**Kick-off memo: joint actuator for service robots**

Makers of light robot arms and legs keep asking us for a flat, ready-made joint. We will build a single-axis brushless motor with a cycloidal reducer of 39:1. Plan for 1,200 a year.

**Performance**
- 20 N m rated and 50 N m peak at the output, 60 rpm, endless rotation both ways.
- Payload of 5 kg held 0.4 m from the axis, in any attitude. With the axis upright, that load tilts the output.
- Backlash of 10 arc minutes at most.

**Size**
- 90 mm diameter without the phase lead, 45 mm high over everything on the output face, 0.7 kg.

**Host**
- Fixed side: a boss of 65.5 mm, 6 mm high, with six M5 threads on a 51 mm circle. The shoulder round it has ten M3 threads on 73 mm.
- Output: eight M4 threads on 24.5 mm, and two 2.5 mm dowels on the same circle, standing 2.5 mm proud.

**Drive**
- Supply is an outside 24 V servo drive. Its phase lead takes a three-pole MR30 plug (15 A steady, 30 A briefly). Its sensor lead ends in a six-pole JST SH plug, supplies 5 V, and accepts sine signals from the rotor and a temperature signal.
- The drive counts turns and homes the link on a stop, and the host holds the link when power is off, so no brake is needed.

**Surroundings**
- Dry rooms, 0 to 40 °C. The host guards moving parts. Grease must stay in the gearing.

**Making**
We have CNC lathes and mills, grinding, presses, a winding bench and clean assembly. Regular suppliers do casting, moulding, sheet metal, stamping, heat treatment, plating, circuit boards and standard parts.

**Design reasoning**

**What the joint has to carry**

The payload needs 5 × 9.81 × 0.4 = 19.6 N m, so the 20 N m rating holds it on a level arm. With the axis upright, the same 19.6 N m tilts the output. I combine that tilt with peak torque as the worst case.

At 60 rpm the rotor turns at 60 × 39 = 2,340 rpm. If the gearing is 80% efficient, the motor must give 20 / (39 × 0.8) = 0.64 N m rated and 1.60 N m peak.

**Gearing in front of the motor, not inside it**

The flattest layout puts the reducer inside the stator. The pin ring is 48 mm across and needs a housing wall round it, so the stator's bore would grow from 41 to about 51 mm. To keep its tooth length, the rotor would then grow from 80 to 90 mm, which takes the whole diameter allowed. The height it saves isn't needed, so I stack the two.

The rotor runs outside the stator. An inner rotor inside 90 mm, with the same back iron and teeth, would have its air gap at a radius of 30.5 mm at most. The outer rotor has it at 35 mm in an 80 mm unit, and torque at a given current and field grows with that radius.

**A motor for 24 V**

The stator has 24 teeth and the rotor 28 magnets. The magnets are 1.5 mm thick over a 0.45 mm gap. With 1.2 T remanence when warm, they give about 1.2 × 1.5 / 1.95 = 0.92 T. Half a magnet's width, 3.25 mm, then puts 0.92 × 3.25 / 1.97 = 1.5 T into the steel yoke, so the yoke stays clear of saturation.

Each tooth carries eight turns of 1.1 mm wire. One wire covers two neighbouring teeth, which makes twelve coils and halves the solder joints. I estimate 0.070 N m per ampere (rms), so 10 A gives the rated torque and 25 A the peak. At full speed that constant means 0.070 × 245 / 3 = 5.7 V per phase, or 14 V peak between lines. A phase has about 45 milliohms, so rated current loses 3 × 10² × 0.045 = 13.5 W.

**Two discs, because of the shaft's bearings**

A disc with 39 lobes in 40 fixed pins gives 39:1 in one stage. The pins are 2 mm needle rollers on a 43 mm circle and the eccentricity is 0.4 mm. Rated torque pushes on the eccentrics with 0.64 / 0.0004 = 1,600 N.

With one disc, about 1,000 N of that would fall on the shaft's front bearing, a 606 with a static rating of 840 N. Two discs half a turn apart oppose each other. Before losses, each eccentric takes about 890 N, with the radial push of lobes and output pins included, and only their couple is left: 890 × 5.05 / 21.3 = 210 N per bearing, or about 520 N at peak.

Lobes quenched after cutting would move and need profile grinding. The discs are therefore slices of induction-hardened shaft, with the lobes hard-milled in the finished skin. The core is too soft for rollers, so a hardened race ring is pressed into each bore.

**Carrying the turn to the output**

Eight 4.5 mm pins on a 30 mm circle pass through the discs. At peak torque the worst pin takes 4 × 25 / (8 × 0.015) = 830 N from a disc. As a cantilever, the rear disc's push would bend its root to 830 × 7.55 / 8.95 = 700 MPa, in steel that yields at about 800. That leaves too little for shocks and fatigue, so a rear carrier holds the free ends. The root stress that remains is still to be calculated.

Pressed pins would leave only 0.25 mm between their holes and the front bearing's seat, so the pins are milled in one piece with the flange. Hard sleeves take the rolling contact. Retaining compound and eight M2.5 screws fix the carrier.

**Holding a tilted arm**

Two 5 mm bearings side by side would see 19.6 / 0.005 = 3,900 N each. I put one in the cover and the other on the carrier, inside the stator, 21.2 mm apart. Tilt then gives 19.6 / 0.0212 = 925 N.

At peak torque the ring pushes back on each disc with 25.6 / 0.016 = 1,600 N along the tangent, or about 1,700 N with the radial part. The discs are 5.2 mm apart, which adds 1,700 × 5.2 / 21.2 = 420 N, for about 1,340 N in all. The front bearing, a 6707, has a static rating of 1,600 N. The M5 circle prevents a larger one: it leaves 1.0 mm of wall beside the 44 mm seat.

**Making 1,200 a year**

Housing, cover, carrier and rotor bell are turned and milled from aluminium, because their seats need cutting whatever the blank. Pin ring, shaft, flange and sleeves are steel from bar. The stator's 29 sheets make 34,800 a year, enough for a progressive die. The grommet is moulded.

Bearings, roller cages, ring pins, magnets, screws and connectors are bought. Aluminium grows more than steel, so two round keys back up the pin ring's press fit when the housing is warm.

**Wires and signals**

A ring-shaped board joins the coils into a star. Three silicone wires leave it, bend in a housing pocket, pass the grommet and end in the MR30 plug. Hall sensors on the board read the magnets' ends, and a thermistor the temperature; neither is in the model yet. The sensor socket faces an opening in the housing. No wire crosses the joint, so rotation is endless.

**Building and opening it**

Pin ring and pins go into the housing, then the shaft with its carrier, the discs, and the flange. The cover centres the flange. A gauge ring centres the carrier while the compound sets. The rear bearing follows, and a nut sets the preload. The wound stator is bonded on, and the bell is pressed onto the shaft with the shaft's nose on an anvil, so no ball feels the press.

Three M2.5 holes in the bell take a puller. The bonded carrier means that a worn reducer is replaced whole.

**Check against the brief**

- Ratio 39:1 and endless rotation: met.
- 20 N m rated: to be tested, above all for heat. At 60 rpm the gearing loses another 126 / 0.8 − 126 = 31 W; its path into the host must be worked out first.
- 50 N m peak: to be tested. The 2.2 mm teeth saturate opposite a magnet, and further at 25 A; with that counted, the motor's estimate is 5% above the need. Gearing below 76% efficiency would use that up, so its losses must be measured.
- 60 rpm on 24 V: 14 V estimated, to be tested.
- Payload in any attitude: to be tested. The bearings hold by calculation, at 1,340 N on one rated 1,600 N, but a level arm needs nearly the full rated torque, and the carrier's bond shares the tilt.
- Backlash: 6 arc minutes estimated, to be tested.
- Diameter: met, 80 mm of 90. Height: met, 38.7 mm of 45 over the dowels.
- Mass: about 0.6 kg estimated, to be weighed.
- Host patterns: met, boss 65.5 × 6 mm, six M5 on 51 mm, ten M3 on 73 mm, eight M4 and two dowels on 24.5 mm. M5 screws must enter less than 6 mm, or they press on the pin ring.
- Plug: 10 and 25 A estimated against 15 and 30 A, to be confirmed with the torque test. At standstill one pole can carry √2 times as much, 14 and 35 A. The second is over, so peak torque at standstill is not met yet. Ten turns of thinner wire per tooth instead of eight would bring it to 28 A, and the 14 V at full speed to about 17 V. The six-pole socket fits the drive's sensor lead; its signals are to be tested.
- 0 to 40 °C: to be tested at rated load.
- Grease: the bearings are sealed, but the M5 holes open onto a 0.1 mm gap above the pin ring. They must be filled with screws or plugs. To be tested.

At rated torque and top speed together, I estimate that one unit in ten wears out a shaft or roller bearing within 2,200 h. The brief sets no life, so the buyer must say if that is enough. Another weak spot is the disc's 1.0 mm web between its bore and the pin holes. I estimate 560 MPa there at peak, in a core that yields at 700. Its fatigue must be worked out before release. The open motor needs the host's guard, and there is no absolute angle before homing.

design.py (build123d, millimetres) builds the pieces and their assembly, and ends with product, the parts list, where each made piece names the folder of its shop programs. Its other words: bodies: what moves as one, the first standing still; joins: how the copies of a body hold; joints: a tree, each at 0 in the pose drawn; couples: gears, screws, belts and cables; cables: drawn only; order: each copy with the way it comes from, and how far; show: about six seconds of the product at work; stands: false if it is held, hung or bolted down; mounted: what a wall, door or bench holds; part_of: the larger machine; in_place: wound, tied or threaded where it sits; yearly: how many are made in a year; spec: the ratings, loads, sizes and flows of such a product; drives: what moves each axis; tools: tool points with their payload; tolerances: datums, sizes and fits that matter, by piece. Part 1 of 2:

FILE: design.py
"""Flat robot joint: an open 24-slot, 28-pole outer-rotor motor behind a 39:1 two-disc cycloidal reducer."""
import math

from build123d import *


# Outside. Heights are measured from the rotor's rear face.
OUTER_D = 80
ROTOR_H = 18
BAND_Z = 19
SHOULDER_Z = 30
BOSS_D = 65.5
BOSS_Z = 36
RECESS_D = 43
FLANGE_D = 36.5
FLANGE_Z = 36.2
EDGE = 0.3  # edge breaks and lead-ins
PRESS = 0.02  # a pressed shaft is this much over its hole, the pin ring twice as much
PLAY = 0.03  # a sliding shaft is this much under its hole
GEAR_PLAY = 0.005  # the same for the fits that pass the torque; with the flanks' relief they leave 6 minutes of backlash
BOND = 0.02  # play of a small seat that retaining compound fills
END_PLAY = 0.05
RING_FIT, JOURNAL_FIT = 0.01, 0.005  # interference of a bearing's ring on a turned seat, and on a ground journal
WARM_FIT = 0.03  # the same for a large ring in aluminium, which stays tight up to 80 C

# Faces that the robot's links bolt to
MOUNT_N, MOUNT_PCD, MOUNT_M, MOUNT_DEPTH, MOUNT_ANGLE = 10, 73, 3, 6, 18
BOSS_N, BOSS_PCD, BOSS_M = 6, 51, 5
OUTPUT_N, OUTPUT_PCD, OUTPUT_M, OUTPUT_DEPTH = 8, 24.5, 4, 4.4
DOWEL_D, DOWEL_L, DOWEL_PROUD, DOWEL_HOLE, DOWEL_DRILL = 2.5, 6, 2.5, 2.48, 2.3
PITCH = {1.6: 0.35, 2.5: 0.45, 3: 0.5, 4: 0.7, 5: 0.8, 24: 0.5}  # ISO metric threads, coarse but for the M24

# Bearings as bore, outside, width. The output's pair stands back to back, 21 apart, and takes 25 N m of tilt at peak torque.
FRONT_BEARING = (35, 44, 5)  # 6707
REAR_BEARING = (25, 37, 7)  # 6805
NOSE_BEARING, TAIL_BEARING = (6, 17, 6), (8, 19, 6)  # 606 and 698
CAGE = (14, 20, 5)  # caged rollers, which run straight on the eccentric and in a race ring
ROLLERS, ROLLER_L, CAGE_CLEAR = 15, 4.2, 0.3
SHIM_D, SHIM_T = 18, 0.5  # guides the rear cage
NUT_M, NUT_D, NUT_T, NUT_NOTCHES, NUT_NOTCH_D, NUT_NOTCH_DEPTH = 24, 28.4, 1.8, 4, 3.2, 1  # sets the output bearings' preload

# Cycloidal stage
PINS = 40
LOBES = PINS - 1
PIN_PCD, PIN_D, PIN_L = 43, 2, 10.5  # the pins' grade is picked to suit the pressed ring and its pair of discs
ECCENTRICITY = 0.4
RELIEF = 0.005  # milled off the flanks for grease
DISC_T = 4.6
SPACER_T, SPACER_BORE, SPACER_D = 0.5, 37.4, 40.8  # its thickness is picked to leave the discs their end play
CAM_D, RACE_BORE, DISC_BORE = CAGE[0] - GEAR_PLAY, CAGE[1], 21.6
POST_PCD, POST_D, POST_ROOT_R, POST_SEAT = 30, 4.5, 0.5, 1.8  # the output pins, one piece with the flange
POST_M, POST_THREAD, POST_SCREW_L = 2.5, 4.6, 5
POST_POSITION = 0.025  # the zone in which the axis of each pin, and of each socket in the carrier, lies
POST_SOCKET = POST_D + 2 * POST_POSITION  # its play takes up both zones, so all eight pins go in at once; retaining compound then fills it
SLEEVE_D, SLEEVE_L = 5.6, 9.5
DISC_HOLE = SLEEVE_D + 2 * ECCENTRICITY
DISC_MARK_D = 1.5  # timing mark: the holes of the two discs are in line only when their marks lie half a turn apart
RING_D, RING_BORE, RING_H = 48, 42.7, 10.8
GROOVE_D = PIN_D + GEAR_PLAY
RING_KEY_D, RING_KEY_L, RING_KEY_PCD, RING_KEY_ANGLE, RING_KEY_Z = 3, 12, 49.2, 78, 22.4  # the housing wraps each key by 230 degrees
RING_Z = SHOULDER_Z - RING_H
NOSE_Z = FLANGE_BACK = 29.3
FRONT_DISC_Z = FLANGE_BACK - END_PLAY - DISC_T
SPACER_Z = FRONT_DISC_Z - END_PLAY - SPACER_T
REAR_DISC_Z = SPACER_Z - END_PLAY - DISC_T
CARRIER_TOP = REAR_DISC_Z - END_PLAY
POST_Z = CARRIER_TOP - POST_SEAT
SLEEVE_Z = CARRIER_TOP + 2 * END_PLAY
FRONT_CAGE_Z = FLANGE_BACK - END_PLAY - CAGE[2]
REAR_CAGE_Z = FRONT_CAGE_Z - END_PLAY - CAGE[2]
CAM_Z, CAM_TOP = REAR_CAGE_Z - END_PLAY, NOSE_Z - 0.2
WAIST_D, WAIST_L = 12.4, 0.6  # between the eccentrics, where the grinding wheel runs out
TAIL_Z = 8
TAIL_TOP = TAIL_Z + TAIL_BEARING[2]
SHAFT_SPACER_D, SHAFT_SPACER_BORE, SHAFT_SPACER_L = 11, 8.05, CAM_Z - SHIM_T - TAIL_TOP  # its length is picked to set the shaft's end play
NOSE_LIP_BORE, TAIL_LIP_BORE, NOSE_SHOULDER_D = 14, 17, 8.4

# Housing and cover
COVER_Z, PILOT_D = SHOULDER_Z - 2, BOSS_D - 0.03  # the cover's pilot is a light press
SCREW_PCD, SCREW_M, SCREW_L, SCREW_ANGLE = 55, 4, 10, 30
SCREW_CLEAR, SCREW_SINK_D, SCREW_SEAT_Z = 4.5, 7.5, 31.3
RING_CLEAR_D = RING_D + 0.3
KEY_SEAT_D, KEY_HOLE_D, KEY_HOLE_Z = RING_KEY_D + PLAY, RING_KEY_D + 2 * PLAY, RING_KEY_Z + RING_KEY_L + 0.3
DECK_Z, SKIRT_BORE, STEP_D, STEP_Z = 21.5, 78, 50.6, 18  # the deck stands 1.5 clear of the coils' solder joints
SEAT_BORE, CHANNEL_W, CHANNEL_ARC = 70.4, 4, 72  # the board's seat, and a channel in it over the Hall sensors
NECK_D, NECK_BORE, SPIGOT_BORE, HOUSING_LIP_BORE, HOUSING_LIP_T = 45.6, 38, 37.4, 35.2, 1.2
REAR_BEARING_Z = 7.8
POCKET_W, POCKET_IN, POCKET_OUT, POCKET_R, POCKET_Z = 13, 31, 37.6, 2.2, 27.2
WINDOW_Z = 27  # top of the opening for the sensor plug, as wide as a pocket
WIRE_WAY_W, WIRE_WAY_IN, WIRE_WAY_OUT = 10, 27, 34.5
CARRIER_D, CARRIER_Z, CARRIER_BORE, CARRIER_SCREW_CLEAR = 36.4, 16.5, 20.6, 2.7
NUT_Z, UNDERCUT_D, UNDERCUT_W = REAR_BEARING_Z - NUT_T, 23.2, 1
CAP_D, CAP_PAD_D, CAP_PAD_H = 16, 10.5, 0.15
CAP_T, CAP_SPIGOT_L = 0.5, 0.1  # the spigot stays 0.3 clear of the nose bearing's inner ring, which turns with the rotor

# Stator
TEETH = 24
STATOR_D = 70
STATOR_BORE, STATOR_Z = 41, 5
SHEETS, SHEET_T = 29, 0.35
STACK = SHEETS * SHEET_T
YOKE_R, TOOTH_W, TIP_X, SLOT_MOUTH, SLOT_R = 23.6, 2.2, 33.85, 2, 0.3  # the tooth under its coil
TAB_R, TAB_H = 1.5, 0.7  # clocks the stack on the housing
COIL_WIRE, COIL_R, COIL_PITCH, COIL_TURNS, COIL_X = 1.1, 1.75, 1.15, 8, 24.5
COIL_END_X = COIL_X + (COIL_TURNS - 0.5) * COIL_PITCH
COIL_LINK_X = 24.25  # where the wire crosses to the next tooth
STATOR_ANGLE = -1.5

# Winding board
BOARD_Z, BOARD_T, BOARD_BORE, BOARD_D = 18.5, 1, STEP_D + 0.4, 70
BOARD_TAB_R, BOARD_TAB, BOARD_EAR, BOARD_FILLET = 38.8, (-17, 102), (235, 246), 1
BOARD_SCREW_M, BOARD_SCREW_L, BOARD_SCREW_CLEAR, BOARD_THREAD = 1.6, 5, 1.8, 4.6
BOARD_SCREW_R, BOARD_SCREW_ANGLES = 36.8, (-13, 95, 239)  # each in a rib of the housing, outside the stator
COIL_HOLE, COIL_LEG_Z = 1.4, 20
PHASE_X, PHASE_PITCH, PHASE_HOLE = 29, 3, 1.4
SOCKET_X, SOCKET_ANGLE = 35.3, 4.5
SOCKET_W, SOCKET_BACK, SOCKET_FRONT, SOCKET_H = 8, -1.65, 2.6, 2.9  # JST SH, six poles

# Rotor
POLES = 28
AIR_GAP = 0.45
MAGNET_T, MAGNET_L, MAGNET_ARC = 1.5, 11, 10.5
BACK_IRON_BORE, BELL_BORE = 74, 78  # the yoke between them carries the magnets' flux at under 1.6 T
LEDGE_BORE = 73.2  # yoke and magnets stand on this ledge
BELL_T, FLAT_D, CROWN = 2, 44, 0.3
WINDOWS, WINDOW_IN, WINDOW_OUT, WINDOW_ARC, WINDOW_R, WINDOW_BEVEL = 10, 22.5, 36.5, 26, 2, 0.45
DISH_D, DISH_DEPTH, DISH_R = 32.5, 4.2, 1
DISH_BACK_D, DISH_BACK_Z = 35, 5.5
HUB_D, HUB_RECESS_D, HUB_FLOOR_D, HUB_RECESS_DEPTH = 18, 12.8, 11, 2
HUB_BACK_D, HUB_Z, HUB_BEVEL = 14, TAIL_Z, 1.2  # bears on the tail bearing's inner ring only
PULLER_N, PULLER_PCD, PULLER_M, PULLER_ANGLE = 3, 38, 2.5, 90
SHAFT_D, SHAFT_Z, SHAFT_BORE = 7.8, 3, 4.5  # the rotor's seat, which the tail bearing passes freely
SHAFT_BORE_DEPTH, SHAFT_TOP = 12, NOSE_Z + NOSE_BEARING[2] - 0.1
SHAFT_PILOT_L = 1.2  # slides into the hub, so that the keys clock the rotor before the press begins
ROTOR_KEY_D, ROTOR_KEY_L, ROTOR_KEY_HOLE, ROTOR_KEY_ANGLE = 2, 5, 2.03, 60

# Lead, grommet and Amass MR30 plug
LEAD_ANGLE, LEAD_Z, WIRE_D = -72, 25, 2.2
WIRE_RISE = 65  # slope of a wire off its pad, which leaves a bend of three diameters
GROMMET_W, GROMMET_H, GROMMET_RIM, GROMMET_RIM_T = 8.6, 3.6, 0.4, 1
GROMMET_SQUEEZE = 0.3  # over its slot: the wall is squeezed 18% and grips the wires
PLUG_X, PLUG_PITCH, PLUG_W, PLUG_H, PLUG_BODY_L, PLUG_L = 86, 3.5, 11.8, 4.7, 7.6, 13.3
PLUG_RIB, PLUG_RIB_L, PLUG_RIBS, PLUG_NOSE_D = 0.3, 0.9, (5.3, 6.7), 3.3
CONTACT_D, CONTACT_BORE, CONTACT_X, CONTACT_L = 2.2, 1.6, 2, 9

OUTPUT_ANGLE = RING_KEY_ANGLE + 180 / PINS
ROTOR_ANGLE = OUTPUT_ANGLE + ROTOR_KEY_ANGLE

UP = (Align.CENTER, Align.CENTER, Align.MIN)


def polar(radius, angle):
    return radius * math.cos(math.radians(angle)), radius * math.sin(math.radians(angle))


def circle_of(pcd, count, start=0):
    return [polar(pcd / 2, start + k * 360 / count) for k in range(count)]


def outline(corners):
    """The (radius, height) points of a half section; a third number chamfers that corner."""
    points = []
    for k, (r, z, *size) in enumerate(corners):
        if not size:
            points.append((r, z))
            continue
        for other in (corners[k - 1], corners[(k + 1) % len(corners)]):
            share = size[0] / math.dist((r, z), other[:2])
            points.append((r + (other[0] - r) * share, z + (other[1] - z) * share))
    return points


def section(corners):
    """A half section in the XZ plane, ready to revolve."""
    with BuildSketch(Plane.XZ) as sketch:
        with BuildLine():
            Polyline(*outline(corners), close=True)
        make_face()
    return sketch.sketch


def tube(bore, outside, z0, z1, edge):
    return [(bore / 2, z0, edge), (outside / 2, z0, edge), (outside / 2, z1, edge), (bore / 2, z1, edge)]


def blind_hole(d, depth, mouth=0.2):
    """The half section of a flat-bottomed hole below z = 0, with a chamfered mouth."""
    return [(0, 0), (d / 2 + mouth, 0), (d / 2, -mouth), (d / 2, -depth), (0, -depth)]


def tapped_hole(m, thread, drilled, mouth=0.1):
    """The same for a tapped hole, whose tap drill runs on past the thread."""
    core = (m - PITCH[m]) / 2
    return blind_hole(m, thread, mouth)[:-1] + [(core, -thread), (core, -drilled), (0, -drilled)]


def cutter(corners):
    with BuildPart() as tool:
        revolve(section(corners), Axis.Z)
    return tool.part


def chamfer_cone(d, size):
    """The lead-in of a hole whose mouth lies at z = 0."""
    return cutter([(0, 0), (d / 2 + size, 0), (d / 2 - 0.1, -size - 0.1), (0, -size - 0.1)])


def at_height(z, points):
    return [(x, y, z) for x, y in points]


MOUNT_HOLES = circle_of(MOUNT_PCD, MOUNT_N, MOUNT_ANGLE)
MOUNT_DRILLED = MOUNT_DEPTH + 1.5
SCREW_HOLES = circle_of(SCREW_PCD, BOSS_N, SCREW_ANGLE)
BOSS_HOLES = circle_of(BOSS_PCD, BOSS_N)
RING_KEYS = circle_of(RING_KEY_PCD, 2, RING_KEY_ANGLE)
POSTS = circle_of(POST_PCD, OUTPUT_N)
DISC_MARK = polar(POST_PCD / 2, 180 / OUTPUT_N)
DOWELS = circle_of(OUTPUT_PCD, 2)
OUTPUT_HOLES = circle_of(OUTPUT_PCD, OUTPUT_N, 180 / OUTPUT_N)
OUTPUT_DRILLED = OUTPUT_DEPTH + 1.1
GROOVES = circle_of(PIN_PCD, PINS, 180 / PINS)
PULLER_HOLES = circle_of(PULLER_PCD, PULLER_N, PULLER_ANGLE)
BOARD_SCREWS = [polar(BOARD_SCREW_R, angle) for angle in BOARD_SCREW_ANGLES]
BOARD_TOP, BOARD_DRILLED = BOARD_Z + BOARD_T, BOARD_THREAD + 0.7
CHANNEL_R = (SKIRT_BORE - CHANNEL_W) / 2
TAB_AT = STATOR_BORE / 2 - TAB_H + TAB_R
TAB_GROOVE_R = TAB_R + 0.1
SPIGOT_D = STATOR_BORE - 0.06
REAR_SEAT_D, REAR_BEARING_TOP = REAR_BEARING[1] - WARM_FIT, REAR_BEARING_Z + REAR_BEARING[2]

HOUSING = [
    (OUTER_D / 2, BAND_Z, 0.15), (OUTER_D / 2, SHOULDER_Z, EDGE), (PILOT_D / 2, SHOULDER_Z, 0.15), (PILOT_D / 2, COVER_Z),
    (RING_D / 2, COVER_Z, EDGE), (RING_D / 2, RING_Z), (NECK_BORE / 2, RING_Z, EDGE), (NECK_BORE / 2, REAR_BEARING_TOP + HOUSING_LIP_T),
    (HOUSING_LIP_BORE / 2, REAR_BEARING_TOP + HOUSING_LIP_T), (HOUSING_LIP_BORE / 2, REAR_BEARING_TOP), (REAR_SEAT_D / 2, REAR_BEARING_TOP),
    (REAR_SEAT_D / 2, REAR_BEARING_Z), (SPIGOT_BORE / 2, REAR_BEARING_Z - 0.5), (SPIGOT_BORE / 2, STATOR_Z, EDGE),
    (SPIGOT_D / 2, STATOR_Z, EDGE), (SPIGOT_D / 2, STATOR_Z + STACK), (NECK_D / 2, STATOR_Z + STACK, EDGE), (NECK_D / 2, STEP_Z),
    (STEP_D / 2, STEP_Z, EDGE), (STEP_D / 2, DECK_Z), (SEAT_BORE / 2, DECK_Z), (SEAT_BORE / 2, BOARD_TOP),
    (SKIRT_BORE / 2, BOARD_TOP), (SKIRT_BORE / 2, BAND_Z)]


def make_housing():
    mount_hole = cutter(tapped_hole(MOUNT_M, MOUNT_DEPTH, MOUNT_DRILLED))
    board_hole = cutter(tapped_hole(BOARD_SCREW_M, BOARD_THREAD, BOARD_DRILLED))
    with BuildPart() as housing:
        revolve(section(HOUSING), Axis.Z)
        with BuildSketch(Plane.XY.offset(BOARD_TOP)):  # lightening pockets
            with PolarLocations((POCKET_IN + POCKET_OUT) / 2, MOUNT_N):
                RectangleRounded(POCKET_OUT - POCKET_IN, POCKET_W, POCKET_R)
            with PolarLocations((WIRE_WAY_IN + WIRE_WAY_OUT) / 2, 1, LEAD_ANGLE):  # room for the wires' bend
                RectangleRounded(WIRE_WAY_OUT - WIRE_WAY_IN, WIRE_WAY_W, POCKET_R)
        extrude(amount=POCKET_Z - BOARD_TOP, mode=Mode.SUBTRACT)
        with BuildSketch(Plane.XY.offset(BOARD_TOP)):  # channel over the Hall sensors' capacitors
            SlotArc(Edge.make_circle(CHANNEL_R, start_angle=0, end_angle=CHANNEL_ARC), CHANNEL_W)
        extrude(amount=DECK_Z - BOARD_TOP, mode=Mode.SUBTRACT)
        with Locations((OUTER_D / 2, 0, BAND_Z)):  # opening for the sensor plug
            Box(OUTER_D - POCKET_IN - POCKET_OUT, POCKET_W, WINDOW_Z - BAND_Z, align=UP, mode=Mode.SUBTRACT)
        with BuildSketch(Plane.YZ.rotated((0, 0, LEAD_ANGLE)).offset(POCKET_OUT - 1)):  # slot for the grommet
            with Locations((0, LEAD_Z)):
                SlotOverall(GROMMET_W, GROMMET_H)
        extrude(amount=OUTER_D / 2 - POCKET_OUT + 2, mode=Mode.SUBTRACT)
        with Locations(*at_height(SHOULDER_Z, MOUNT_HOLES)):
            add(mount_hole, mode=Mode.SUBTRACT)
        with Locations(*at_height(BOARD_TOP, BOARD_SCREWS)):
            add(board_hole, rotation=(180, 0, 0), mode=Mode.SUBTRACT)
        with Locations(*at_height(DECK_Z, SCREW_HOLES)):
            Cylinder(SCREW_M / 2, COVER_Z - DECK_Z, align=UP, mode=Mode.SUBTRACT)
        with Locations(*at_height(RING_KEY_Z, RING_KEYS)):  # seats of the ring keys
            Cylinder(KEY_SEAT_D / 2, COVER_Z - RING_KEY_Z, align=UP, mode=Mode.SUBTRACT)
        with Locations((*polar(TAB_AT, STATOR_ANGLE), STATOR_Z)):  # groove for the stator's tab
            Cylinder(TAB_GROOVE_R, STACK, align=UP, mode=Mode.SUBTRACT)
    return housing.part


FRONT_SEAT_D, FRONT_BEARING_TOP = FRONT_BEARING[1] - WARM_FIT, SHOULDER_Z + FRONT_BEARING[2]
COVER_LIP_Z, COVER_ROOF_Z = FRONT_BEARING_TOP + 2 * END_PLAY, SHOULDER_Z + 2 * END_PLAY
COVER = [
    (BOSS_D / 2, COVER_Z, EDGE), (BOSS_D / 2, BOSS_Z, EDGE), (RECESS_D / 2, BOSS_Z, EDGE),
    (RECESS_D / 2, COVER_LIP_Z), (FRONT_SEAT_D / 2, COVER_LIP_Z), (FRONT_SEAT_D / 2, COVER_ROOF_Z, EDGE),
    (RING_CLEAR_D / 2, COVER_ROOF_Z), (RING_CLEAR_D / 2, COVER_Z)]


def make_bearing_cover():
    sink, mouth = cutter(blind_hole(SCREW_SINK_D, BOSS_Z - SCREW_SEAT_Z)), chamfer_cone(BOSS_M, 0.2)
    with BuildPart() as cover:
        revolve(section(COVER), Axis.Z)
        with Locations(*at_height(BOSS_Z, SCREW_HOLES)):
            add(sink, mode=Mode.SUBTRACT)
            Hole(SCREW_CLEAR / 2)
        with Locations(*at_height(BOSS_Z, BOSS_HOLES)):
            Hole(BOSS_M / 2)
            add(mouth, mode=Mode.SUBTRACT)
        with Locations(*at_height(COVER_Z, RING_KEYS)):  # the ring keys clock the cover before it meets the bearing
            Cylinder(KEY_HOLE_D / 2, KEY_HOLE_Z - COVER_Z, align=UP, mode=Mode.SUBTRACT)
    return cover.part


PIN_RING = [(RING_BORE / 2, RING_Z), (RING_D / 2 + PRESS, RING_Z, 0.5), (RING_D / 2 + PRESS, SHOULDER_Z, EDGE), (RING_BORE / 2, SHOULDER_Z)]


def make_pin_ring():
    """Its front face is the shoulder of the front bearing, whose outer ring holds the ring pins down."""
    # Quenched and tempered, with reamed grooves: they are too small to grind after hardening
    mouth = chamfer_cone(GROOVE_D, EDGE)
    with BuildPart() as ring:
        revolve(section(PIN_RING), Axis.Z)
        with BuildSketch(Plane.XY.offset(RING_Z)):
            with Locations(*GROOVES):
                Circle(GROOVE_D / 2)
            with PolarLocations(RING_KEY_PCD / 2, 2):
                Circle(KEY_SEAT_D / 2)
        extrude(amount=RING_H, mode=Mode.SUBTRACT)
        with Locations(*at_height(SHOULDER_Z, GROOVES)):
            add(mouth, mode=Mode.SUBTRACT)
    return ring.part


def flank(share, inset):
    """A point at that share of one lobe, root to root: the path of a ring pin's centre, set inward by inset."""
    t = 2 * math.pi * share / LOBES
    x = PIN_PCD / 2 * math.cos(t) - ECCENTRICITY * math.cos(PINS * t)
    y = PIN_PCD / 2 * math.sin(t) - ECCENTRICITY * math.sin(PINS * t)
    out_x = PIN_PCD / 2 * math.cos(t) - ECCENTRICITY * PINS * math.cos(PINS * t)
    out_y = PIN_PCD / 2 * math.sin(t) - ECCENTRICITY * PINS * math.sin(PINS * t)
    length = math.hypot(out_x, out_y)
    return x - inset * out_x / length, y - inset * out_y / length


LOBE_ARCS = (0, 0.06, 0.12, 0.35, 0.65, 0.88, 0.94, 1)  # shares at which one arc of a lobe meets the next


def lobe(number, inset):
    """One lobe as arcs, each a start, a middle and an end."""
    return [[flank(number + share, inset) for share in (a, (a + b) / 2, b)] for a, b in zip(LOBE_ARCS, LOBE_ARCS[1:])]


def make_cycloid_disc():
    """Its lobes are cut in steel that is already hard, so no quench moves them."""
    # The lobes are hard-milled in the 60 HRC skin of hardened shaft, not profile-ground
    mouth, mark = chamfer_cone(DISC_HOLE, EDGE), cutter([(0, 0), (DISC_MARK_D / 2, 0), (0, -DISC_MARK_D / 2)])
    with BuildPart() as disc:
        with BuildSketch():
            with BuildLine():
                for number in range(LOBES):
                    for arc in lobe(number, PIN_D / 2 + RELIEF):
                        ThreePointArc(*arc)
            make_face()
            with Locations(*POSTS):
                Circle(DISC_HOLE / 2, mode=Mode.SUBTRACT)
        extrude(amount=DISC_T)
        revolve(section([(0, 0), (DISC_BORE / 2 + EDGE, 0), (DISC_BORE / 2, EDGE), (DISC_BORE / 2, DISC_T - EDGE),
                         (DISC_BORE / 2 + EDGE, DISC_T), (0, DISC_T)]), Axis.Z, mode=Mode.SUBTRACT)
        with Locations(*at_height(DISC_T, POSTS)):
            add(mouth, mode=Mode.SUBTRACT)
        with Locations((*DISC_MARK, DISC_T)):
            add(mark, mode=Mode.SUBTRACT)
    return disc.part


RACE_D, RACE_EDGE = DISC_BORE + PRESS, 0.15
RACE = [(RACE_BORE / 2, 0, EDGE), (RACE_D / 2, 0, RACE_EDGE), (RACE_D / 2, DISC_T, RACE_EDGE), (RACE_BORE / 2, DISC_T, EDGE)]


def make_race_ring():
    """The hard track of the rollers, pressed into the disc's tough core."""
    with BuildPart() as ring:
        revolve(section(RACE), Axis.Z)
    return ring.part


def make_disc_spacer():
    with BuildPart() as spacer:
        with BuildSketch():
            Circle(SPACER_D / 2)
            Circle(SPACER_BORE / 2, mode=Mode.SUBTRACT)
        extrude(amount=SPACER_T)
    return spacer.part


JOURNAL_D, NOSE_D = TAIL_BEARING[0] + JOURNAL_FIT, NOSE_BEARING[0] + JOURNAL_FIT
ROTOR_SEAT_D, SHAFT_PILOT_D = SHAFT_D + PRESS, SHAFT_D - PLAY
JOURNAL_Z, PILOT_Z = TAIL_Z + EDGE, SHAFT_Z + SHAFT_PILOT_L
WAIST_Z = FRONT_CAGE_Z - WAIST_L / 2
CAMS = [(ECCENTRICITY, CAM_Z, WAIST_Z), (-ECCENTRICITY, CAM_TOP, WAIST_Z + WAIST_L)]  # throw, the end that the cage comes over, the other end
ROTOR_KEYS = circle_of(SHAFT_D, 2, ROTOR_KEY_ANGLE)
SHAFT_BORE_Z = SHAFT_Z + SHAFT_BORE_DEPTH
SHAFT = [
    (SHAFT_BORE / 2, SHAFT_Z, EDGE), (SHAFT_PILOT_D / 2, SHAFT_Z, EDGE), (SHAFT_PILOT_D / 2, PILOT_Z - EDGE), (ROTOR_SEAT_D / 2, PILOT_Z),
    (ROTOR_SEAT_D / 2, TAIL_Z), (JOURNAL_D / 2, JOURNAL_Z), (JOURNAL_D / 2, CAM_Z), (WAIST_D / 2, CAM_Z), (WAIST_D / 2, CAM_TOP),
    (NOSE_SHOULDER_D / 2, CAM_TOP), (NOSE_SHOULDER_D / 2, NOSE_Z), (NOSE_D / 2, NOSE_Z), (NOSE_D / 2, SHAFT_TOP, EDGE),
    (0, SHAFT_TOP), (0, SHAFT_BORE_Z + SHAFT_BORE / 2 / math.tan(math.radians(70))), (SHAFT_BORE / 2, SHAFT_BORE_Z)]


def make_eccentric_shaft():
    cams = [cutter([(0, lead), (CAM_D / 2, lead, EDGE), (CAM_D / 2, end), (0, end)]) for _, lead, end in CAMS]
    with BuildPart() as shaft:
        revolve(section(SHAFT), Axis.Z)
        for (throw, _, _), cam in zip(CAMS, cams):
            with Locations((throw, 0, 0)):
                add(cam)
        with Locations(*at_height(SHAFT_Z, ROTOR_KEYS)):
            Cylinder(ROTOR_KEY_HOLE / 2, HUB_Z - SHAFT_Z, align=UP, mode=Mode.SUBTRACT)
    return shaft.part


FLANGE_SEAT_D, NOSE_SEAT_D, NOSE_TOP = FRONT_BEARING[0] + RING_FIT, NOSE_BEARING[1] - RING_FIT, NOSE_Z + NOSE_BEARING[2]
FLANGE_LEAD_D, FLANGE_LEAD_L = POST_PCD + POST_D + 0.2, 0.5
POST_DRILLED, DOWEL_DEPTH = POST_THREAD + 0.8, DOWEL_L - DOWEL_PROUD
DOWEL_DRILLED = DOWEL_DEPTH + 0.6
FLANGE = [
    (FLANGE_LEAD_D / 2, POST_Z), (FLANGE_LEAD_D / 2, SHOULDER_Z - FLANGE_LEAD_L), (FLANGE_SEAT_D / 2, SHOULDER_Z),
    (FLANGE_SEAT_D / 2, FRONT_BEARING_TOP), (FLANGE_D / 2, FRONT_BEARING_TOP), (FLANGE_D / 2, FLANGE_Z, EDGE), (CAP_D / 2, FLANGE_Z, 0.15),
    (CAP_D / 2, FLANGE_Z - CAP_T), (NOSE_LIP_BORE / 2, FLANGE_Z - CAP_T), (NOSE_LIP_BORE / 2, NOSE_TOP), (NOSE_SEAT_D / 2, NOSE_TOP),
    (NOSE_SEAT_D / 2, FLANGE_BACK + EDGE), (NOSE_SEAT_D / 2 + EDGE, FLANGE_BACK), (NOSE_SEAT_D / 2 + EDGE, POST_Z)]


def make_output_flange():
    bolt_hole = cutter(tapped_hole(OUTPUT_M, OUTPUT_DEPTH, OUTPUT_DRILLED, 0.05))
    screw_hole = cutter(tapped_hole(POST_M, POST_THREAD, POST_DRILLED))
    dowel_hole = cutter(blind_hole(DOWEL_HOLE, DOWEL_DEPTH)[:-1] + [(DOWEL_DRILL / 2, -DOWEL_DEPTH), (DOWEL_DRILL / 2, -DOWEL_DRILLED), (0, -DOWEL_DRILLED)])
    with BuildPart() as flange:
        with Locations((0, 0, FLANGE_BACK)):  # the blank
            Cylinder(RECESS_D / 2, FLANGE_Z - FLANGE_BACK, align=UP)
        with Locations(*at_height(POST_Z, POSTS)):  # the output pins
            Cylinder(POST_D / 2, FLANGE_BACK - POST_Z, align=UP)
        fillet(flange.faces().filter_by(Plane.XY).sort_by(Axis.Z)[-2].inner_wires().edges(), POST_ROOT_R)
        chamfer(flange.edges().group_by(Axis.Z)[0], EDGE)
        revolve(section(FLANGE), Axis.Z, mode=Mode.INTERSECT)
        with Locations(*at_height(POST_Z, POSTS)):
            add(screw_hole, rotation=(180, 0, 0), mode=Mode.SUBTRACT)
        with Locations(*at_height(FLANGE_Z, OUTPUT_HOLES)):
            add(bolt_hole, mode=Mode.SUBTRACT)
        with Locations(*at_height(FLANGE_Z, DOWELS)):
            add(dowel_hole, mode=Mode.SUBTRACT)
    return flange.part


CAP_Z = FLANGE_Z - CAP_T
CAP = [
    (0, CAP_Z - CAP_SPIGOT_L), (NOSE_LIP_BORE / 2 - 0.1, CAP_Z - CAP_SPIGOT_L, CAP_SPIGOT_L / 2), (NOSE_LIP_BORE / 2 - 0.1, CAP_Z), (CAP_D / 2 - PLAY, CAP_Z),
    (CAP_D / 2 - PLAY, FLANGE_Z - CAP_PAD_H, 0.1), (CAP_PAD_D / 2 + CAP_PAD_H, FLANGE_Z - CAP_PAD_H), (CAP_PAD_D / 2, FLANGE_Z), (0, FLANGE_Z)]


def make_centre_cap():
    with BuildPart() as cap:
        revolve(section(CAP), Axis.Z)
    return cap.part


SLEEVE_BORE, SLEEVE_EDGE = POST_D + BOND, 0.1
SLEEVE = [(SLEEVE_BORE / 2, 0, EDGE), ((SLEEVE_D - GEAR_PLAY) / 2, 0, SLEEVE_EDGE), ((SLEEVE_D - GEAR_PLAY) / 2, SLEEVE_L, SLEEVE_EDGE),
          (SLEEVE_BORE / 2, SLEEVE_L, EDGE)]


def make_output_sleeve():
    """The hard face of an output pin; the disc's hole rolls round it with 13% slip."""
    with BuildPart() as sleeve:
        revolve(section(SLEEVE), Axis.Z)
    return sleeve.part


CARRIER_SEAT_D, TAIL_SEAT_D, UNDERCUT_TOP = REAR_BEARING[0] + RING_FIT, TAIL_BEARING[1] - RING_FIT, REAR_BEARING_Z + UNDERCUT_W
CARRIER = [
    (TAIL_LIP_BORE / 2, NUT_Z, EDGE), (NUT_M / 2, NUT_Z, EDGE), (NUT_M / 2, REAR_BEARING_Z), (UNDERCUT_D / 2, REAR_BEARING_Z),
    (UNDERCUT_D / 2, UNDERCUT_TOP), (CARRIER_SEAT_D / 2, UNDERCUT_TOP, EDGE), (CARRIER_SEAT_D / 2, CARRIER_Z), (CARRIER_D / 2, CARRIER_Z, EDGE),
    (CARRIER_D / 2, CARRIER_TOP, 0.2), (CARRIER_BORE / 2, CARRIER_TOP, EDGE), (CARRIER_BORE / 2, CARRIER_Z),
    (TAIL_SEAT_D / 2, TAIL_TOP), (TAIL_SEAT_D / 2, TAIL_Z), (TAIL_LIP_BORE / 2, TAIL_Z)]


def make_rear_carrier():
    socket = cutter(blind_hole(POST_SOCKET, POST_SEAT))
    with BuildPart() as carrier:
        revolve(section(CARRIER), Axis.Z)
        with Locations(*at_height(CARRIER_TOP, POSTS)):
            add(socket, mode=Mode.SUBTRACT)
            Hole(CARRIER_SCREW_CLEAR / 2, CARRIER_TOP - CARRIER_Z)
    return carrier.part


NUT = tube(NUT_M, NUT_D, NUT_Z, REAR_BEARING_Z, 0.2)
NUT_NOTCH_AT = NUT_D / 2 - NUT_NOTCH_DEPTH + NUT_NOTCH_D / 2


def make_preload_nut():
    with BuildPart() as nut:
        revolve(section(NUT), Axis.Z)
        with PolarLocations(NUT_NOTCH_AT, NUT_NOTCHES):  # for a pin socket
            Cylinder(NUT_NOTCH_D / 2, REAR_BEARING_Z, align=UP, mode=Mode.SUBTRACT)
    return nut.part


BELL = [
    (SHAFT_D / 2, HUB_RECESS_DEPTH, 0.2), (HUB_FLOOR_D / 2, HUB_RECESS_DEPTH), (HUB_RECESS_D / 2, 0), (HUB_D / 2, 0, EDGE),
    (HUB_D / 2, DISH_DEPTH), (DISH_D / 2, DISH_DEPTH), (DISH_D / 2, 0, EDGE), (FLAT_D / 2, 0), (OUTER_D / 2, CROWN, EDGE),
    (OUTER_D / 2, ROTOR_H, 0.15), (BELL_BORE / 2, ROTOR_H, EDGE), (BELL_BORE / 2, STATOR_Z), (LEDGE_BORE / 2, STATOR_Z),
    (LEDGE_BORE / 2, BELL_T), (DISH_BACK_D / 2, BELL_T), (DISH_BACK_D / 2, DISH_BACK_Z), (HUB_BACK_D / 2, DISH_BACK_Z),
    (HUB_BACK_D / 2, HUB_Z, HUB_BEVEL), (SHAFT_D / 2, HUB_Z, EDGE)]


def sector(inner, outer, start, end):
    """A part of a ring, between two angles."""
    with BuildSketch() as sketch:
        with BuildLine():
            near = CenterArc((0, 0), inner, start, end - start)
            far = CenterArc((0, 0), outer, start, end - start)
            Line(near @ 0, far @ 0)
            Line(near @ 1, far @ 1)
        make_face()
    return sketch.sketch


def bell_window():
    with BuildSketch() as window:
        add(sector(WINDOW_IN, WINDOW_OUT, -WINDOW_ARC / 2, WINDOW_ARC / 2))
        fillet(window.vertices(), WINDOW_R)
    return window.sketch


def make_rotor_bell():
    window, mouth = bell_window(), chamfer_cone(ROTOR_KEY_HOLE, EDGE)
    with BuildPart() as bevel:
        with BuildSketch(Plane.XY.offset(-0.1)):
            add(window)
            offset(amount=WINDOW_BEVEL + 0.1)
        extrude(amount=2 * WINDOW_BEVEL, taper=45)
    with BuildPart() as bell:
        revolve(section(BELL), Axis.Z)
        fillet(bell.edges().filter_by(GeomType.CIRCLE).filter_by_position(Axis.Z, DISH_DEPTH - 0.1, DISH_DEPTH + 0.1), DISH_R)
        with BuildSketch():
            with PolarLocations(0, WINDOWS):
                add(window)
        extrude(amount=BELL_T, mode=Mode.SUBTRACT)
        with PolarLocations(0, WINDOWS):
            add(bevel.part, mode=Mode.SUBTRACT)
        with Locations(*PULLER_HOLES):
            Cylinder(PULLER_M / 2, BELL_T, align=UP, mode=Mode.SUBTRACT)
            Cone(PULLER_M / 2 + 0.2, PULLER_M / 2, 0.2, align=UP, mode=Mode.SUBTRACT)
        with PolarLocations(SHAFT_D / 2, 2):  # half of each rotor key's hole
            Cylinder(ROTOR_KEY_HOLE / 2, HUB_Z, align=UP, mode=Mode.SUBTRACT)
        with Locations(*at_height(HUB_Z, circle_of(SHAFT_D, 2))):
            add(mouth, mode=Mode.SUBTRACT)
    return bell.part


BACK_IRON = tube(BACK_IRON_BORE, BELL_BORE - 0.06, STATOR_Z, STATOR_Z + MAGNET_L, EDGE)


def make_rotor_yoke():
    with BuildPart() as yoke:
        revolve(section(BACK_IRON), Axis.Z)
    return yoke.part


SHAFT_SPACER = tube(SHAFT_SPACER_BORE, SHAFT_SPACER_D, 0, SHAFT_SPACER_L, 0.2)


def make_shaft_spacer():
    with BuildPart() as spacer:
        revolve(section(SHAFT_SPACER), Axis.Z)
    return spacer.part


def slot_corners():
    """The slot between the tooth on +x and the next; a third number rounds that corner."""
    pitch = 2 * math.pi / TEETH
    root_x = math.sqrt(YOKE_R ** 2 - TOOTH_W ** 2 / 4)
    side = [(root_x, TOOTH_W / 2, SLOT_R), (TIP_X, TOOTH_W / 2, SLOT_R)]
    side += [(x, x * math.tan(pitch / 2) - SLOT_MOUTH / 2 / math.cos(pitch / 2)) for x in (TIP_X, STATOR_D / 2 + 0.6)]
    mirrored = [(x * math.cos(pitch) + y * math.sin(pitch), x * math.sin(pitch) - y * math.cos(pitch), *r) for x, y, *r in side]
    return side + mirrored[::-1]


def make_lamination():
    # The green epoxy that insulates the slots goes onto the bonded stack, not onto each sheet
    corners = slot_corners()
    with BuildSketch() as slot:
        Polygon(*[corner[:2] for corner in corners], align=None)
        fillet([v for v in slot.vertices() if any(len(c) > 2 and math.dist(c[:2], (v.X, v.Y)) < 0.01 for c in corners)], SLOT_R)
    with BuildPart() as sheet:
        with BuildSketch():
            Circle(STATOR_D / 2)
            Circle(STATOR_BORE / 2, mode=Mode.SUBTRACT)
            with Locations((TAB_AT, 0)):
                Circle(TAB_R)
            with PolarLocations(0, TEETH):
                add(slot.sketch, mode=Mode.SUBTRACT)
        extrude(amount=SHEET_T)
    return sheet.part


def turned(point, angle):
    return polar(math.hypot(*point), math.degrees(math.atan2(point[1], point[0])) + angle)


TOOTH_ANGLE, COIL_PAIRS = 360 / TEETH, TEETH // 2
TOOTH_LEGS = [(COIL_X + k * COIL_PITCH / 2 if k else COIL_LINK_X, (-1) ** k * COIL_R) for k in range(2 * COIL_TURNS)]  # from the root outward
COIL_LEGS = TOOTH_LEGS[::-1] + [turned(leg, TOOTH_ANGLE) for leg in TOOTH_LEGS]


def make_coil():
    """One wire, wound inward along the tooth on +x and back out along the next; both ends rise through the board."""
    up = Vector(0, 0, 1)
    with BuildPart() as coil:
        with BuildLine():
            here = Vector(*COIL_LEGS[0], COIL_LEG_Z)
            for k, legs in enumerate(zip(COIL_LEGS, COIL_LEGS[1:])):
                z, way = (STATOR_Z + STACK, up) if k % 2 else (STATOR_Z, -up)
                start, end = (Vector(*leg, z) for leg in legs)
                Line(here, start)
                if k == len(TOOTH_LEGS) - 1:  # over to the next tooth
                    across = (end - start).normalized() * COIL_R
                    rise = TangentArc(start, start + across + way * COIL_R, tangent=way)
                    link = Line(rise @ 1, end - across + way * COIL_R)
                    TangentArc(link @ 1, end, tangent=across)
                else:
                    TangentArc(start, end, tangent=way)
                here = end
            Line(here, (*COIL_LEGS[-1], COIL_LEG_Z))
        with BuildSketch(Plane.XY.offset(COIL_LEG_Z)):
            with Locations(COIL_LEGS[0]):
                Circle(COIL_WIRE / 2)
        sweep()
    return coil.part


def make_counter_coil():
    """Every second pair of teeth is wound the other way round."""
    wound = make_coil()
    with BuildPart() as coil:
        mirror(wound, about=Plane.XZ)
    return coil.part


COIL_ENDS = [turned((COIL_END_X, COIL_R if k // 2 % 2 else -COIL_R), k * TOOTH_ANGLE) for k in range(TEETH)]
PHASE_PADS = [turned((PHASE_X, k * PHASE_PITCH), LEAD_ANGLE - STATOR_ANGLE) for k in (-1, 0, 1)]
BOARD_HOLES = [turned(screw, -STATOR_ANGLE) for screw in BOARD_SCREWS]


def board_outline():
    tabs = [sector(BOARD_BORE / 2, BOARD_TAB_R, *span) for span in (BOARD_TAB, BOARD_EAR)]  # they carry the socket, the Hall sensors and the screws
    with BuildSketch() as board:
        Circle(BOARD_D / 2)
        add(tabs)
        fillet([v for v in board.vertices() if abs(v.Y) > 1], BOARD_FILLET)
        Circle(BOARD_BORE / 2, mode=Mode.SUBTRACT)
    return board.sketch


def make_winding_board():
    blank = board_outline()
    with BuildPart() as board:
        with BuildSketch():
            add(blank)
            with Locations(*COIL_ENDS):
                Circle(COIL_HOLE / 2, mode=Mode.SUBTRACT)
            with Locations(*PHASE_PADS):
                Circle(PHASE_HOLE / 2, mode=Mode.SUBTRACT)
            with Locations(*BOARD_HOLES):
                Circle(BOARD_SCREW_CLEAR / 2, mode=Mode.SUBTRACT)
        extrude(amount=BOARD_T)
    return board.part


GROMMET_L = OUTER_D / 2 - POCKET_OUT


def make_grommet():
    """Along z, from the face of its inner rim."""
    with BuildPart() as grommet:
        with BuildSketch():
            SlotOverall(GROMMET_W + 2 * GROMMET_RIM, GROMMET_H + 2 * GROMMET_RIM)
        extrude(amount=-GROMMET_RIM_T)
        with BuildSketch():
            SlotOverall(GROMMET_W + GROMMET_SQUEEZE, GROMMET_H + GROMMET_SQUEEZE)
        extrude(amount=GROMMET_L)
        with BuildSketch():
            SlotOverall(3 * WIRE_D, WIRE_D)
        extrude(amount=GROMMET_L, both=True, mode=Mode.SUBTRACT)
    return grommet.part


# Bought parts

def race_d(size):
    """Outside of a ball bearing's inner ring."""
    return size[0] + (size[1] - size[0]) * 0.3


def make_inner_ring(size):
    with BuildPart() as ring:
        revolve(section(tube(size[0], race_d(size), 0, size[2], 0.15)), Axis.Z)
    return ring.part


def make_outer_ring(size):
    # One solid with the balls, their cage and the seals, which lie a little under the faces
    bore, outside, width = size
    seal, land, under = race_d(size) / 2 + 0.04, outside / 2 - (outside - bore) * 0.125, 0.15
    with BuildPart() as ring:
        revolve(section([(seal, under), (land, under), (land, 0), (outside / 2, 0, 0.15), (outside / 2, width, 0.15),
                         (land, width), (land, width - under), (seal, width - under)]), Axis.Z)
    return ring.part


def make_roller_shim():
    with BuildPart() as shim:
        Cylinder(SHIM_D / 2, SHIM_T, align=UP)
        Hole((JOURNAL_D + PLAY) / 2)
    return shim.part


def make_pin(d, length, edge=None):
    with BuildPart() as pin:
        Cylinder(d / 2, length, align=UP)
        chamfer(pin.edges().filter_by(GeomType.CIRCLE), edge or d / 10)
    return pin.part


def make_cap_screw(m, length, head_d, key):
    """ISO 4762"""
    with BuildPart() as screw:
        revolve(section([(0, -length), (m / 2, -length, 0.12 * m), (m / 2, 0), (head_d / 2, 0), (head_d / 2, m, 0.1 * m), (0, m)]), Axis.Z)
        with BuildSketch(Plane.XY.offset(m)):
            RegularPolygon(key / 2, 6, major_radius=False)
        extrude(amount=-0.55 * m, mode=Mode.SUBTRACT)
    return screw.part


def make_button_screw(m, length, head_d, head_h, key):
    """ISO 7380"""
    with BuildSketch(Plane.XZ) as half:
        with BuildLine():
            Polyline((key / 2 + 0.2, head_h), (0, head_h), (0, -length), (0.38 * m, -length), (m / 2, 0.12 * m - length), (m / 2, 0), (head_d / 2, 0), (head_d / 2, 0.2))
            RadiusArc((head_d / 2, 0.2), (key / 2 + 0.2, head_h), -m)
        make_face()
    with BuildPart() as screw:
        revolve(half.sketch, Axis.Z)
        with BuildSketch(Plane.XY.offset(head_h)):
            RegularPolygon(key / 2, 6, major_radius=False)
        extrude(amount=-0.7 * head_h, mode=Mode.SUBTRACT)
    return screw.part


def make_roller_cage():
    # One solid of the rollers and the cage's two rims, without its bars
    bore, outside, width = CAGE
    rim, roller = (width - ROLLER_L) / 2, make_pin((outside - bore) / 2, ROLLER_L, 0.15)
    with BuildPart() as cage:
        with Locations(*at_height(rim, circle_of((bore + outside) / 2, ROLLERS))):
            add(roller)
        with BuildSketch(Plane.XY, Plane.XY.offset(width - rim)):
            Circle(outside / 2 - CAGE_CLEAR)
            Circle(bore / 2 + CAGE_CLEAR, mode=Mode.SUBTRACT)
        extrude(amount=rim)
    return cage.part


def make_magnet():
    inner = STATOR_D / 2 + AIR_GAP
    face = sector(inner, inner + MAGNET_T, -MAGNET_ARC / 2, MAGNET_ARC / 2)
    with BuildPart() as magnet:
        extrude(face, amount=MAGNET_L, dir=(0, 0, 1))
    return magnet.part


def make_sensor_socket():
    """JST SM06B-SRSS-TB, its mouth toward +x."""
    with BuildPart() as socket:
        with Locations(((SOCKET_BACK + SOCKET_FRONT) / 2, 0, 0)):
            Box(SOCKET_FRONT - SOCKET_BACK, SOCKET_W, SOCKET_H, align=UP)
        with BuildSketch(Plane.YZ.offset(SOCKET_FRONT)):
            with Locations((0, 1.4)):
                Rectangle(6.6, 1.9)
            with Locations((0, 0.9)):  # keyways
                Rectangle(7.3, 0.6)
            with Locations((0, 1.7)):  # pins
                with GridLocations(1, 1, 6, 1):
                    Rectangle(0.2, 0.6, mode=Mode.SUBTRACT)
        extrude(amount=-3, mode=Mode.SUBTRACT)
    return socket.part


POLE_PLACES = [(k * PLUG_PITCH, 0) for k in (-1, 0, 1)]


def make_plug():
    """Amass MR30 female, along +x from its rear face."""
    # Body and rear cap are one solid
    with BuildPart() as plug:
        with BuildSketch(Plane.YZ):
            SlotOverall(PLUG_W, PLUG_H)
        extrude(amount=PLUG_BODY_L)
        fillet(plug.faces().sort_by(Axis.X)[0].edges(), 0.5)
        with BuildSketch(*[Plane.YZ.offset(x) for x in PLUG_RIBS]):
            SlotOverall(PLUG_W + 2 * PLUG_RIB, PLUG_H + 2 * PLUG_RIB)
        extrude(amount=PLUG_RIB_L)
        with BuildSketch(Plane.YZ.offset(PLUG_BODY_L)):  # the keyed nose: one pole stands apart
            with Locations(POLE_PLACES[0]):
                Circle(PLUG_NOSE_D / 2)
            with Locations((PLUG_PITCH / 2, 0)):
                SlotOverall(PLUG_PITCH + PLUG_NOSE_D, PLUG_NOSE_D)
            with Locations((-PLUG_PITCH / 2, 0)):
                Rectangle(1, 1)
        extrude(amount=PLUG_L - PLUG_BODY_L)
        with BuildSketch(Plane.YZ):
            with Locations(*POLE_PLACES):
                Circle(CONTACT_D / 2)
        extrude(amount=PLUG_L, mode=Mode.SUBTRACT)
        with BuildSketch(Plane.XY.offset(PLUG_H / 2), Plane.XY.offset(-PLUG_H / 2)):  # grip chevrons
            with Locations(*[(x, 0) for x in (1, 2.2, 3.4)]):
                Polygon((0, -2.8), (0.5, -2.8), (1.5, 0), (0.5, 2.8), (0, 2.8), (1, 0), align=None)
        extrude(amount=0.15, both=True, mode=Mode.SUBTRACT)
    return plug.part


def make_plug_contact():
    with BuildPart() as contact:
        with BuildSketch(Plane.YZ):
            Circle(CONTACT_D / 2)
        extrude(amount=CONTACT_L)
        with BuildSketch(Plane.YZ.offset(CONTACT_L)):
            Circle(CONTACT_BORE / 2)
        extrude(amount=-CONTACT_L / 2, mode=Mode.SUBTRACT)
    return contact.part

OUTPUT, ROTOR, STATOR, LEAD = Rot(Z=OUTPUT_ANGLE), Rot(Z=ROTOR_ANGLE), Rot(Z=STATOR_ANGLE), Rot(Z=LEAD_ANGLE)
RING = Rot(Z=RING_KEY_ANGLE)
DISCS = [OUTPUT * Rot(Z=turn) * Pos(ECCENTRICITY, 0, z) for turn, z in ((0, REAR_DISC_Z), (180, FRONT_DISC_Z))]
CAGES = [OUTPUT * Rot(Z=turn) * Pos(ECCENTRICITY, 0, z) for turn, z in ((0, REAR_CAGE_Z), (180, FRONT_CAGE_Z))]

if __name__ == "__main__":
    ring_pin, ring_key = make_pin(PIN_D, PIN_L), make_pin(RING_KEY_D, RING_KEY_L)
    dowel, rotor_key = make_pin(DOWEL_D, DOWEL_L), make_pin(ROTOR_KEY_D, ROTOR_KEY_L)
    cover_screw, board_screw = make_cap_screw(SCREW_M, SCREW_L, 7, 3), make_cap_screw(BOARD_SCREW_M, BOARD_SCREW_L, 3, 1.5)
    carrier_screw = make_button_screw(POST_M, POST_SCREW_L, 4.7, 1.4, 1.5)
    disc, race, cage, sleeve = make_cycloid_disc(), make_race_ring(), make_roller_cage(), make_output_sleeve()
    lamination, coil, counter_coil = make_lamination(), make_coil(), make_counter_coil()
    magnet, contact = make_magnet(), make_plug_contact()
    assembly = Compound(children=[
        Pos() * make_housing(),  # Housing-1
        Pos() * make_bearing_cover(),  # Bearing cover-1
        *[Pos(x, y, SCREW_SEAT_Z) * cover_screw for x, y in SCREW_HOLES],  # Cover screw
        RING * make_pin_ring(),  # Pin ring-1
        *[Pos(x, y, RING_KEY_Z) * ring_key for x, y in RING_KEYS],  # Ring key
        *[RING * Pos(x, y, RING_Z + (RING_H - PIN_L) / 2) * ring_pin for x, y in GROOVES],  # Ring pin
        Pos(Z=SPACER_Z) * make_disc_spacer(),  # Disc spacer-1
        Pos(Z=SHOULDER_Z) * make_outer_ring(FRONT_BEARING),  # Front bearing outer ring-1
        Pos(Z=SHOULDER_Z) * make_inner_ring(FRONT_BEARING),  # Front bearing inner ring-1
        Pos(Z=REAR_BEARING_Z) * make_outer_ring(REAR_BEARING),  # Rear bearing outer ring-1
        Pos(Z=REAR_BEARING_Z) * make_inner_ring(REAR_BEARING),  # Rear bearing inner ring-1
        OUTPUT * make_output_flange(),  # Output flange-1
        Pos() * make_centre_cap(),  # Centre cap-1
        *[OUTPUT * Pos(x, y, FLANGE_Z - DOWEL_DEPTH) * dowel for x, y in DOWELS],  # Dowel
        *[OUTPUT * Pos(x, y, SLEEVE_Z) * sleeve for x, y in POSTS],  # Output sleeve
        OUTPUT * make_rear_carrier(),  # Rear carrier-1
        *[OUTPUT * Pos(x, y, CARRIER_Z) * Rot(X=180) * carrier_screw for x, y in POSTS],  # Carrier screw
        OUTPUT * make_preload_nut(),  # Preload nut-1
        Pos(Z=NOSE_Z) * make_outer_ring(NOSE_BEARING),  # Nose bearing outer ring-1
        Pos(Z=NOSE_Z) * make_inner_ring(NOSE_BEARING),  # Nose bearing inner ring-1
        Pos(Z=TAIL_Z) * make_outer_ring(TAIL_BEARING),  # Tail bearing outer ring-1
        Pos(Z=TAIL_Z) * make_inner_ring(TAIL_BEARING),  # Tail bearing inner ring-1
        OUTPUT * make_eccentric_shaft(),  # Eccentric shaft-1
        Pos(Z=CAM_Z - SHIM_T) * make_roller_shim(),  # Roller shim-1
        *[place * disc for place in DISCS],  # Cycloid disc
        *[place * race for place in DISCS],  # Race ring
        *[place * cage for place in CAGES],  # Roller cage
        Pos(Z=TAIL_TOP) * make_shaft_spacer(),  # Shaft spacer-1
        ROTOR * make_rotor_bell(),  # Rotor bell-1
        *[OUTPUT * Pos(x, y, SHAFT_Z) * rotor_key for x, y in ROTOR_KEYS],  # Rotor key
        Pos() * make_rotor_yoke(),  # Rotor yoke-1
        *[ROTOR * Rot(Z=k * 360 / POLES) * Pos(Z=STATOR_Z) * magnet for k in range(POLES)],  # Magnet
        *[STATOR * Pos(Z=STATOR_Z + k * SHEET_T) * lamination for k in range(SHEETS)],  # Lamination
        *[STATOR * Rot(Z=k * TOOTH_ANGLE) * coil for k in range(0, TEETH, 4)],  # Coil
        *[STATOR * Rot(Z=k * TOOTH_ANGLE) * counter_coil for k in range(3, TEETH, 4)],  # Counter coil
        STATOR * Pos(Z=BOARD_Z) * make_winding_board(),  # Winding board-1
        *[Pos(x, y, BOARD_Z) * Rot(X=180) * board_screw for x, y in BOARD_SCREWS],  # Board screw
        STATOR * Rot(Z=SOCKET_ANGLE) * Pos(SOCKET_X, 0, BOARD_TOP) * make_sensor_socket(),  # Sensor socket-1
        LEAD * Pos(POCKET_OUT, 0, LEAD_Z) * Plane.YZ.location * make_grommet(),  # Grommet-1
        LEAD * Pos(PLUG_X, 0, LEAD_Z) * make_plug(),  # Plug-1
        *[LEAD * Pos(PLUG_X + CONTACT_X, y, LEAD_Z) * contact for y, _ in POLE_PLACES],  # Plug contact
    ])


def copies(name, count):
    return [f"{name}-{k + 1}" for k in range(count)]


def rings(name):
    return [f"{name} bearing {ring} ring-1" for ring in ("outer", "inner")]


def bearing(name, bought, grams):
    return {f"{name} bearing {ring} ring": {"bought": bought, "material": "bearing steel", "finish": "bright steel", "grams": grams * share}
            for ring, share in (("outer", 0.65), ("inner", 0.35))}


def made(folder, material, finish, **more):
    return {"folder": folder, "material": material, "finish": finish, **more}


def thread(m, point, z0, z1, male=False):
    return {"male": male, "d": m, "pitch": PITCH[m], "from": [*point, z0], "to": [*point, z1]}


def post_pattern(d, size, seat_d, seat_z):
    """The eight output pins or their sockets, placed as one pattern from the faces that the screws draw together and the output bearing's seat."""
    return {"general": "ISO 2768-mK",
            "datums": [[(POST_PCD + POST_D) / 2 - 2 * EDGE, 0, POST_Z], [*polar(seat_d / 2, 180 / OUTPUT_N), seat_z]],
            "features": [{"at": [*post, POST_Z + POST_SEAT / 2], "d": d, "size": size, "position": POST_POSITION} for post in POSTS]}


def from_front(*names, travel=20):
    return {"put": list(names), "from": [0, 0, 1], "travel": travel}


def from_rear(*names, travel=20):
    return {"put": list(names), "from": [0, 0, -1], "travel": travel}


def phase_wire(side, colour):
    """From its pad on the board, round a bend in the housing, through the grommet to its contact in the plug."""
    out = [*polar(1, LEAD_ANGLE), 0]
    rising = [*polar(math.cos(math.radians(WIRE_RISE)), LEAD_ANGLE), math.sin(math.radians(WIRE_RISE))]
    way = [(PHASE_X, PHASE_PITCH, BOARD_TOP, rising), (POCKET_OUT - GROMMET_RIM_T, WIRE_D, LEAD_Z, out), (OUTER_D / 2 + 1, WIRE_D, LEAD_Z, out),
           (PLUG_X - 8, WIRE_D, LEAD_Z, out), (PLUG_X, PLUG_PITCH, LEAD_Z, out), (PLUG_X + CONTACT_X, PLUG_PITCH, LEAD_Z, out)]
    return {"d": WIRE_D, "finish": f"{colour} rubber", "through": [["frame", [*turned((x, side * y), LEAD_ANGLE), z], heading] for x, y, z, heading in way]}


ANODISED = "#4b4d51 anodised aluminium"
SHEET_COPIES = copies("Lamination", SHEETS)
COIL_COPIES = copies("Coil", COIL_PAIRS // 2) + copies("Counter coil", COIL_PAIRS // 2)
AXIS = [0, 0, 1]
RATED_TORQUE, PEAK_TORQUE = 20, 50
INWARD = polar(-4, LEAD_ANGLE)

product = {
    "name": "BLDC joint actuator with 39:1 cycloidal reducer",
    "yearly": 1200,
    "pieces": {
        "Housing": made("housing", "aluminium 6061-T6", ANODISED),
        "Bearing cover": made("bearing_cover", "aluminium 6061-T6", ANODISED),
        "Pin ring": made("pin_ring", "alloy steel 42CrMo4", "steel"),
        "Cycloid disc": made("cycloid_disc", "hardened shaft steel", "ground steel"),  # 50CrMo4, bought with a quenched and tempered core
        "Race ring": made("race_ring", "bearing steel 100Cr6", "ground steel"),
        "Disc spacer": made("disc_spacer", "spring steel", "steel"),
        "Eccentric shaft": made("eccentric_shaft", "bearing steel 100Cr6", "ground steel"),
        "Output flange": made("output_flange", "stainless steel 420", "stainless steel",  # bought quenched and tempered
                              threads=[thread(POST_M, post, POST_Z, POST_Z + POST_THREAD) for post in POSTS]),
        "Centre cap": made("centre_cap", "stainless steel 303", "stainless steel"),
        "Output sleeve": made("output_sleeve", "bearing steel 100Cr6", "ground steel"),
        "Rear carrier": made("rear_carrier", "aluminium 7075-T6", "#6b6a62 anodised aluminium",
                             threads=[thread(NUT_M, (0, 0), NUT_Z, REAR_BEARING_Z, male=True)]),
        "Preload nut": made("preload_nut", "stainless steel 303", "stainless steel", threads=[thread(NUT_M, (0, 0), NUT_Z, REAR_BEARING_Z)]),
        "Shaft spacer": made("shaft_spacer", "stainless steel 303", "stainless steel"),
        "Rotor bell": made("rotor_bell", "aluminium 7075-T6", ANODISED),
        "Rotor yoke": made("rotor_yoke", "mild steel S235", "blackened steel"),
        "Lamination": made("lamination", "electrical steel M270-35A", "#2f7a22 paint"),
        "Coil": made("coil", "copper", "copper", flexible=True),  # soft wire while it is wound, rigid once varnished
        "Counter coil": made("counter_coil", "copper", "copper", flexible=True),
        "Winding board": made("winding_board", "FR4", "black"),
        "Grommet": made("grommet", "silicone", "white rubber"),
        "Cover screw": {"bought": f"ISO4762 M{SCREW_M}x{SCREW_L}", "finish": "blackened steel"},
        "Carrier screw": {"bought": f"ISO7380 M{POST_M}x{POST_SCREW_L}", "finish": "blackened steel"},
        "Board screw": {"bought": f"ISO4762 M{BOARD_SCREW_M}x{BOARD_SCREW_L}", "finish": "stainless steel"},  # not magnetic
        "Ring key": {"bought": f"ISO2338 {RING_KEY_D}x{RING_KEY_L}"},
        "Rotor key": {"bought": f"ISO2338 {ROTOR_KEY_D}x{ROTOR_KEY_L}"},
        "Dowel": {"bought": f"ISO2338 {DOWEL_D}x{DOWEL_L}", "finish": "bright steel"},
        "Ring pin": {"bought": "needle roller 2 x 10.5, grade G2, 60 HRC", "material": "bearing steel", "finish": "ground steel", "grams": 0.26},
        "Roller cage": {"bought": "roller and cage assembly 14 x 20 x 5, 6.8 kN dynamic, 6.1 kN static", "material": "bearing steel",
                        "finish": "ground steel", "grams": 4.6},
        "Roller shim": {"bought": "hardened shim ring 8 x 18 x 0.5", "material": "steel", "finish": "steel", "grams": 0.8},
        **bearing("Front", "thin section ball bearing 6707-2RZ 35 x 44 x 5, C3, 1.6 kN static", 15),
        **bearing("Rear", "ball bearing 6805-2RZ 25 x 37 x 7, C3, 2.95 kN static", 22),
        **bearing("Nose", "ball bearing 606-2RZ 6 x 17 x 6, C3, 2.26 kN dynamic, 0.84 kN static", 6),
        **bearing("Tail", "ball bearing 698-2RZ 8 x 19 x 6, C3, 2.24 kN dynamic, 0.91 kN static", 7.2),
        "Magnet": {"bought": "arc magnet NdFeB N42SH R35.45 x 1.5 x 11, 10.5 degrees", "material": "neodymium", "finish": "nickel", "grams": 0.82},
        "Sensor socket": {"bought": "JST SH socket SM06B-SRSS-TB, 6 poles, 50 V 1 A", "material": "nylon", "finish": "black plastic", "grams": 0.12},
        "Plug": {"bought": "Amass MR30-FB plug, 3 poles, 15 A, 30 A peak", "material": "nylon", "finish": "#262628 plastic", "grams": 0.6},
        "Plug contact": {"bought": "Amass MR30-FB plug, 3 poles, 15 A, 30 A peak", "material": "brass", "finish": "brass", "grams": 0.22},
    },
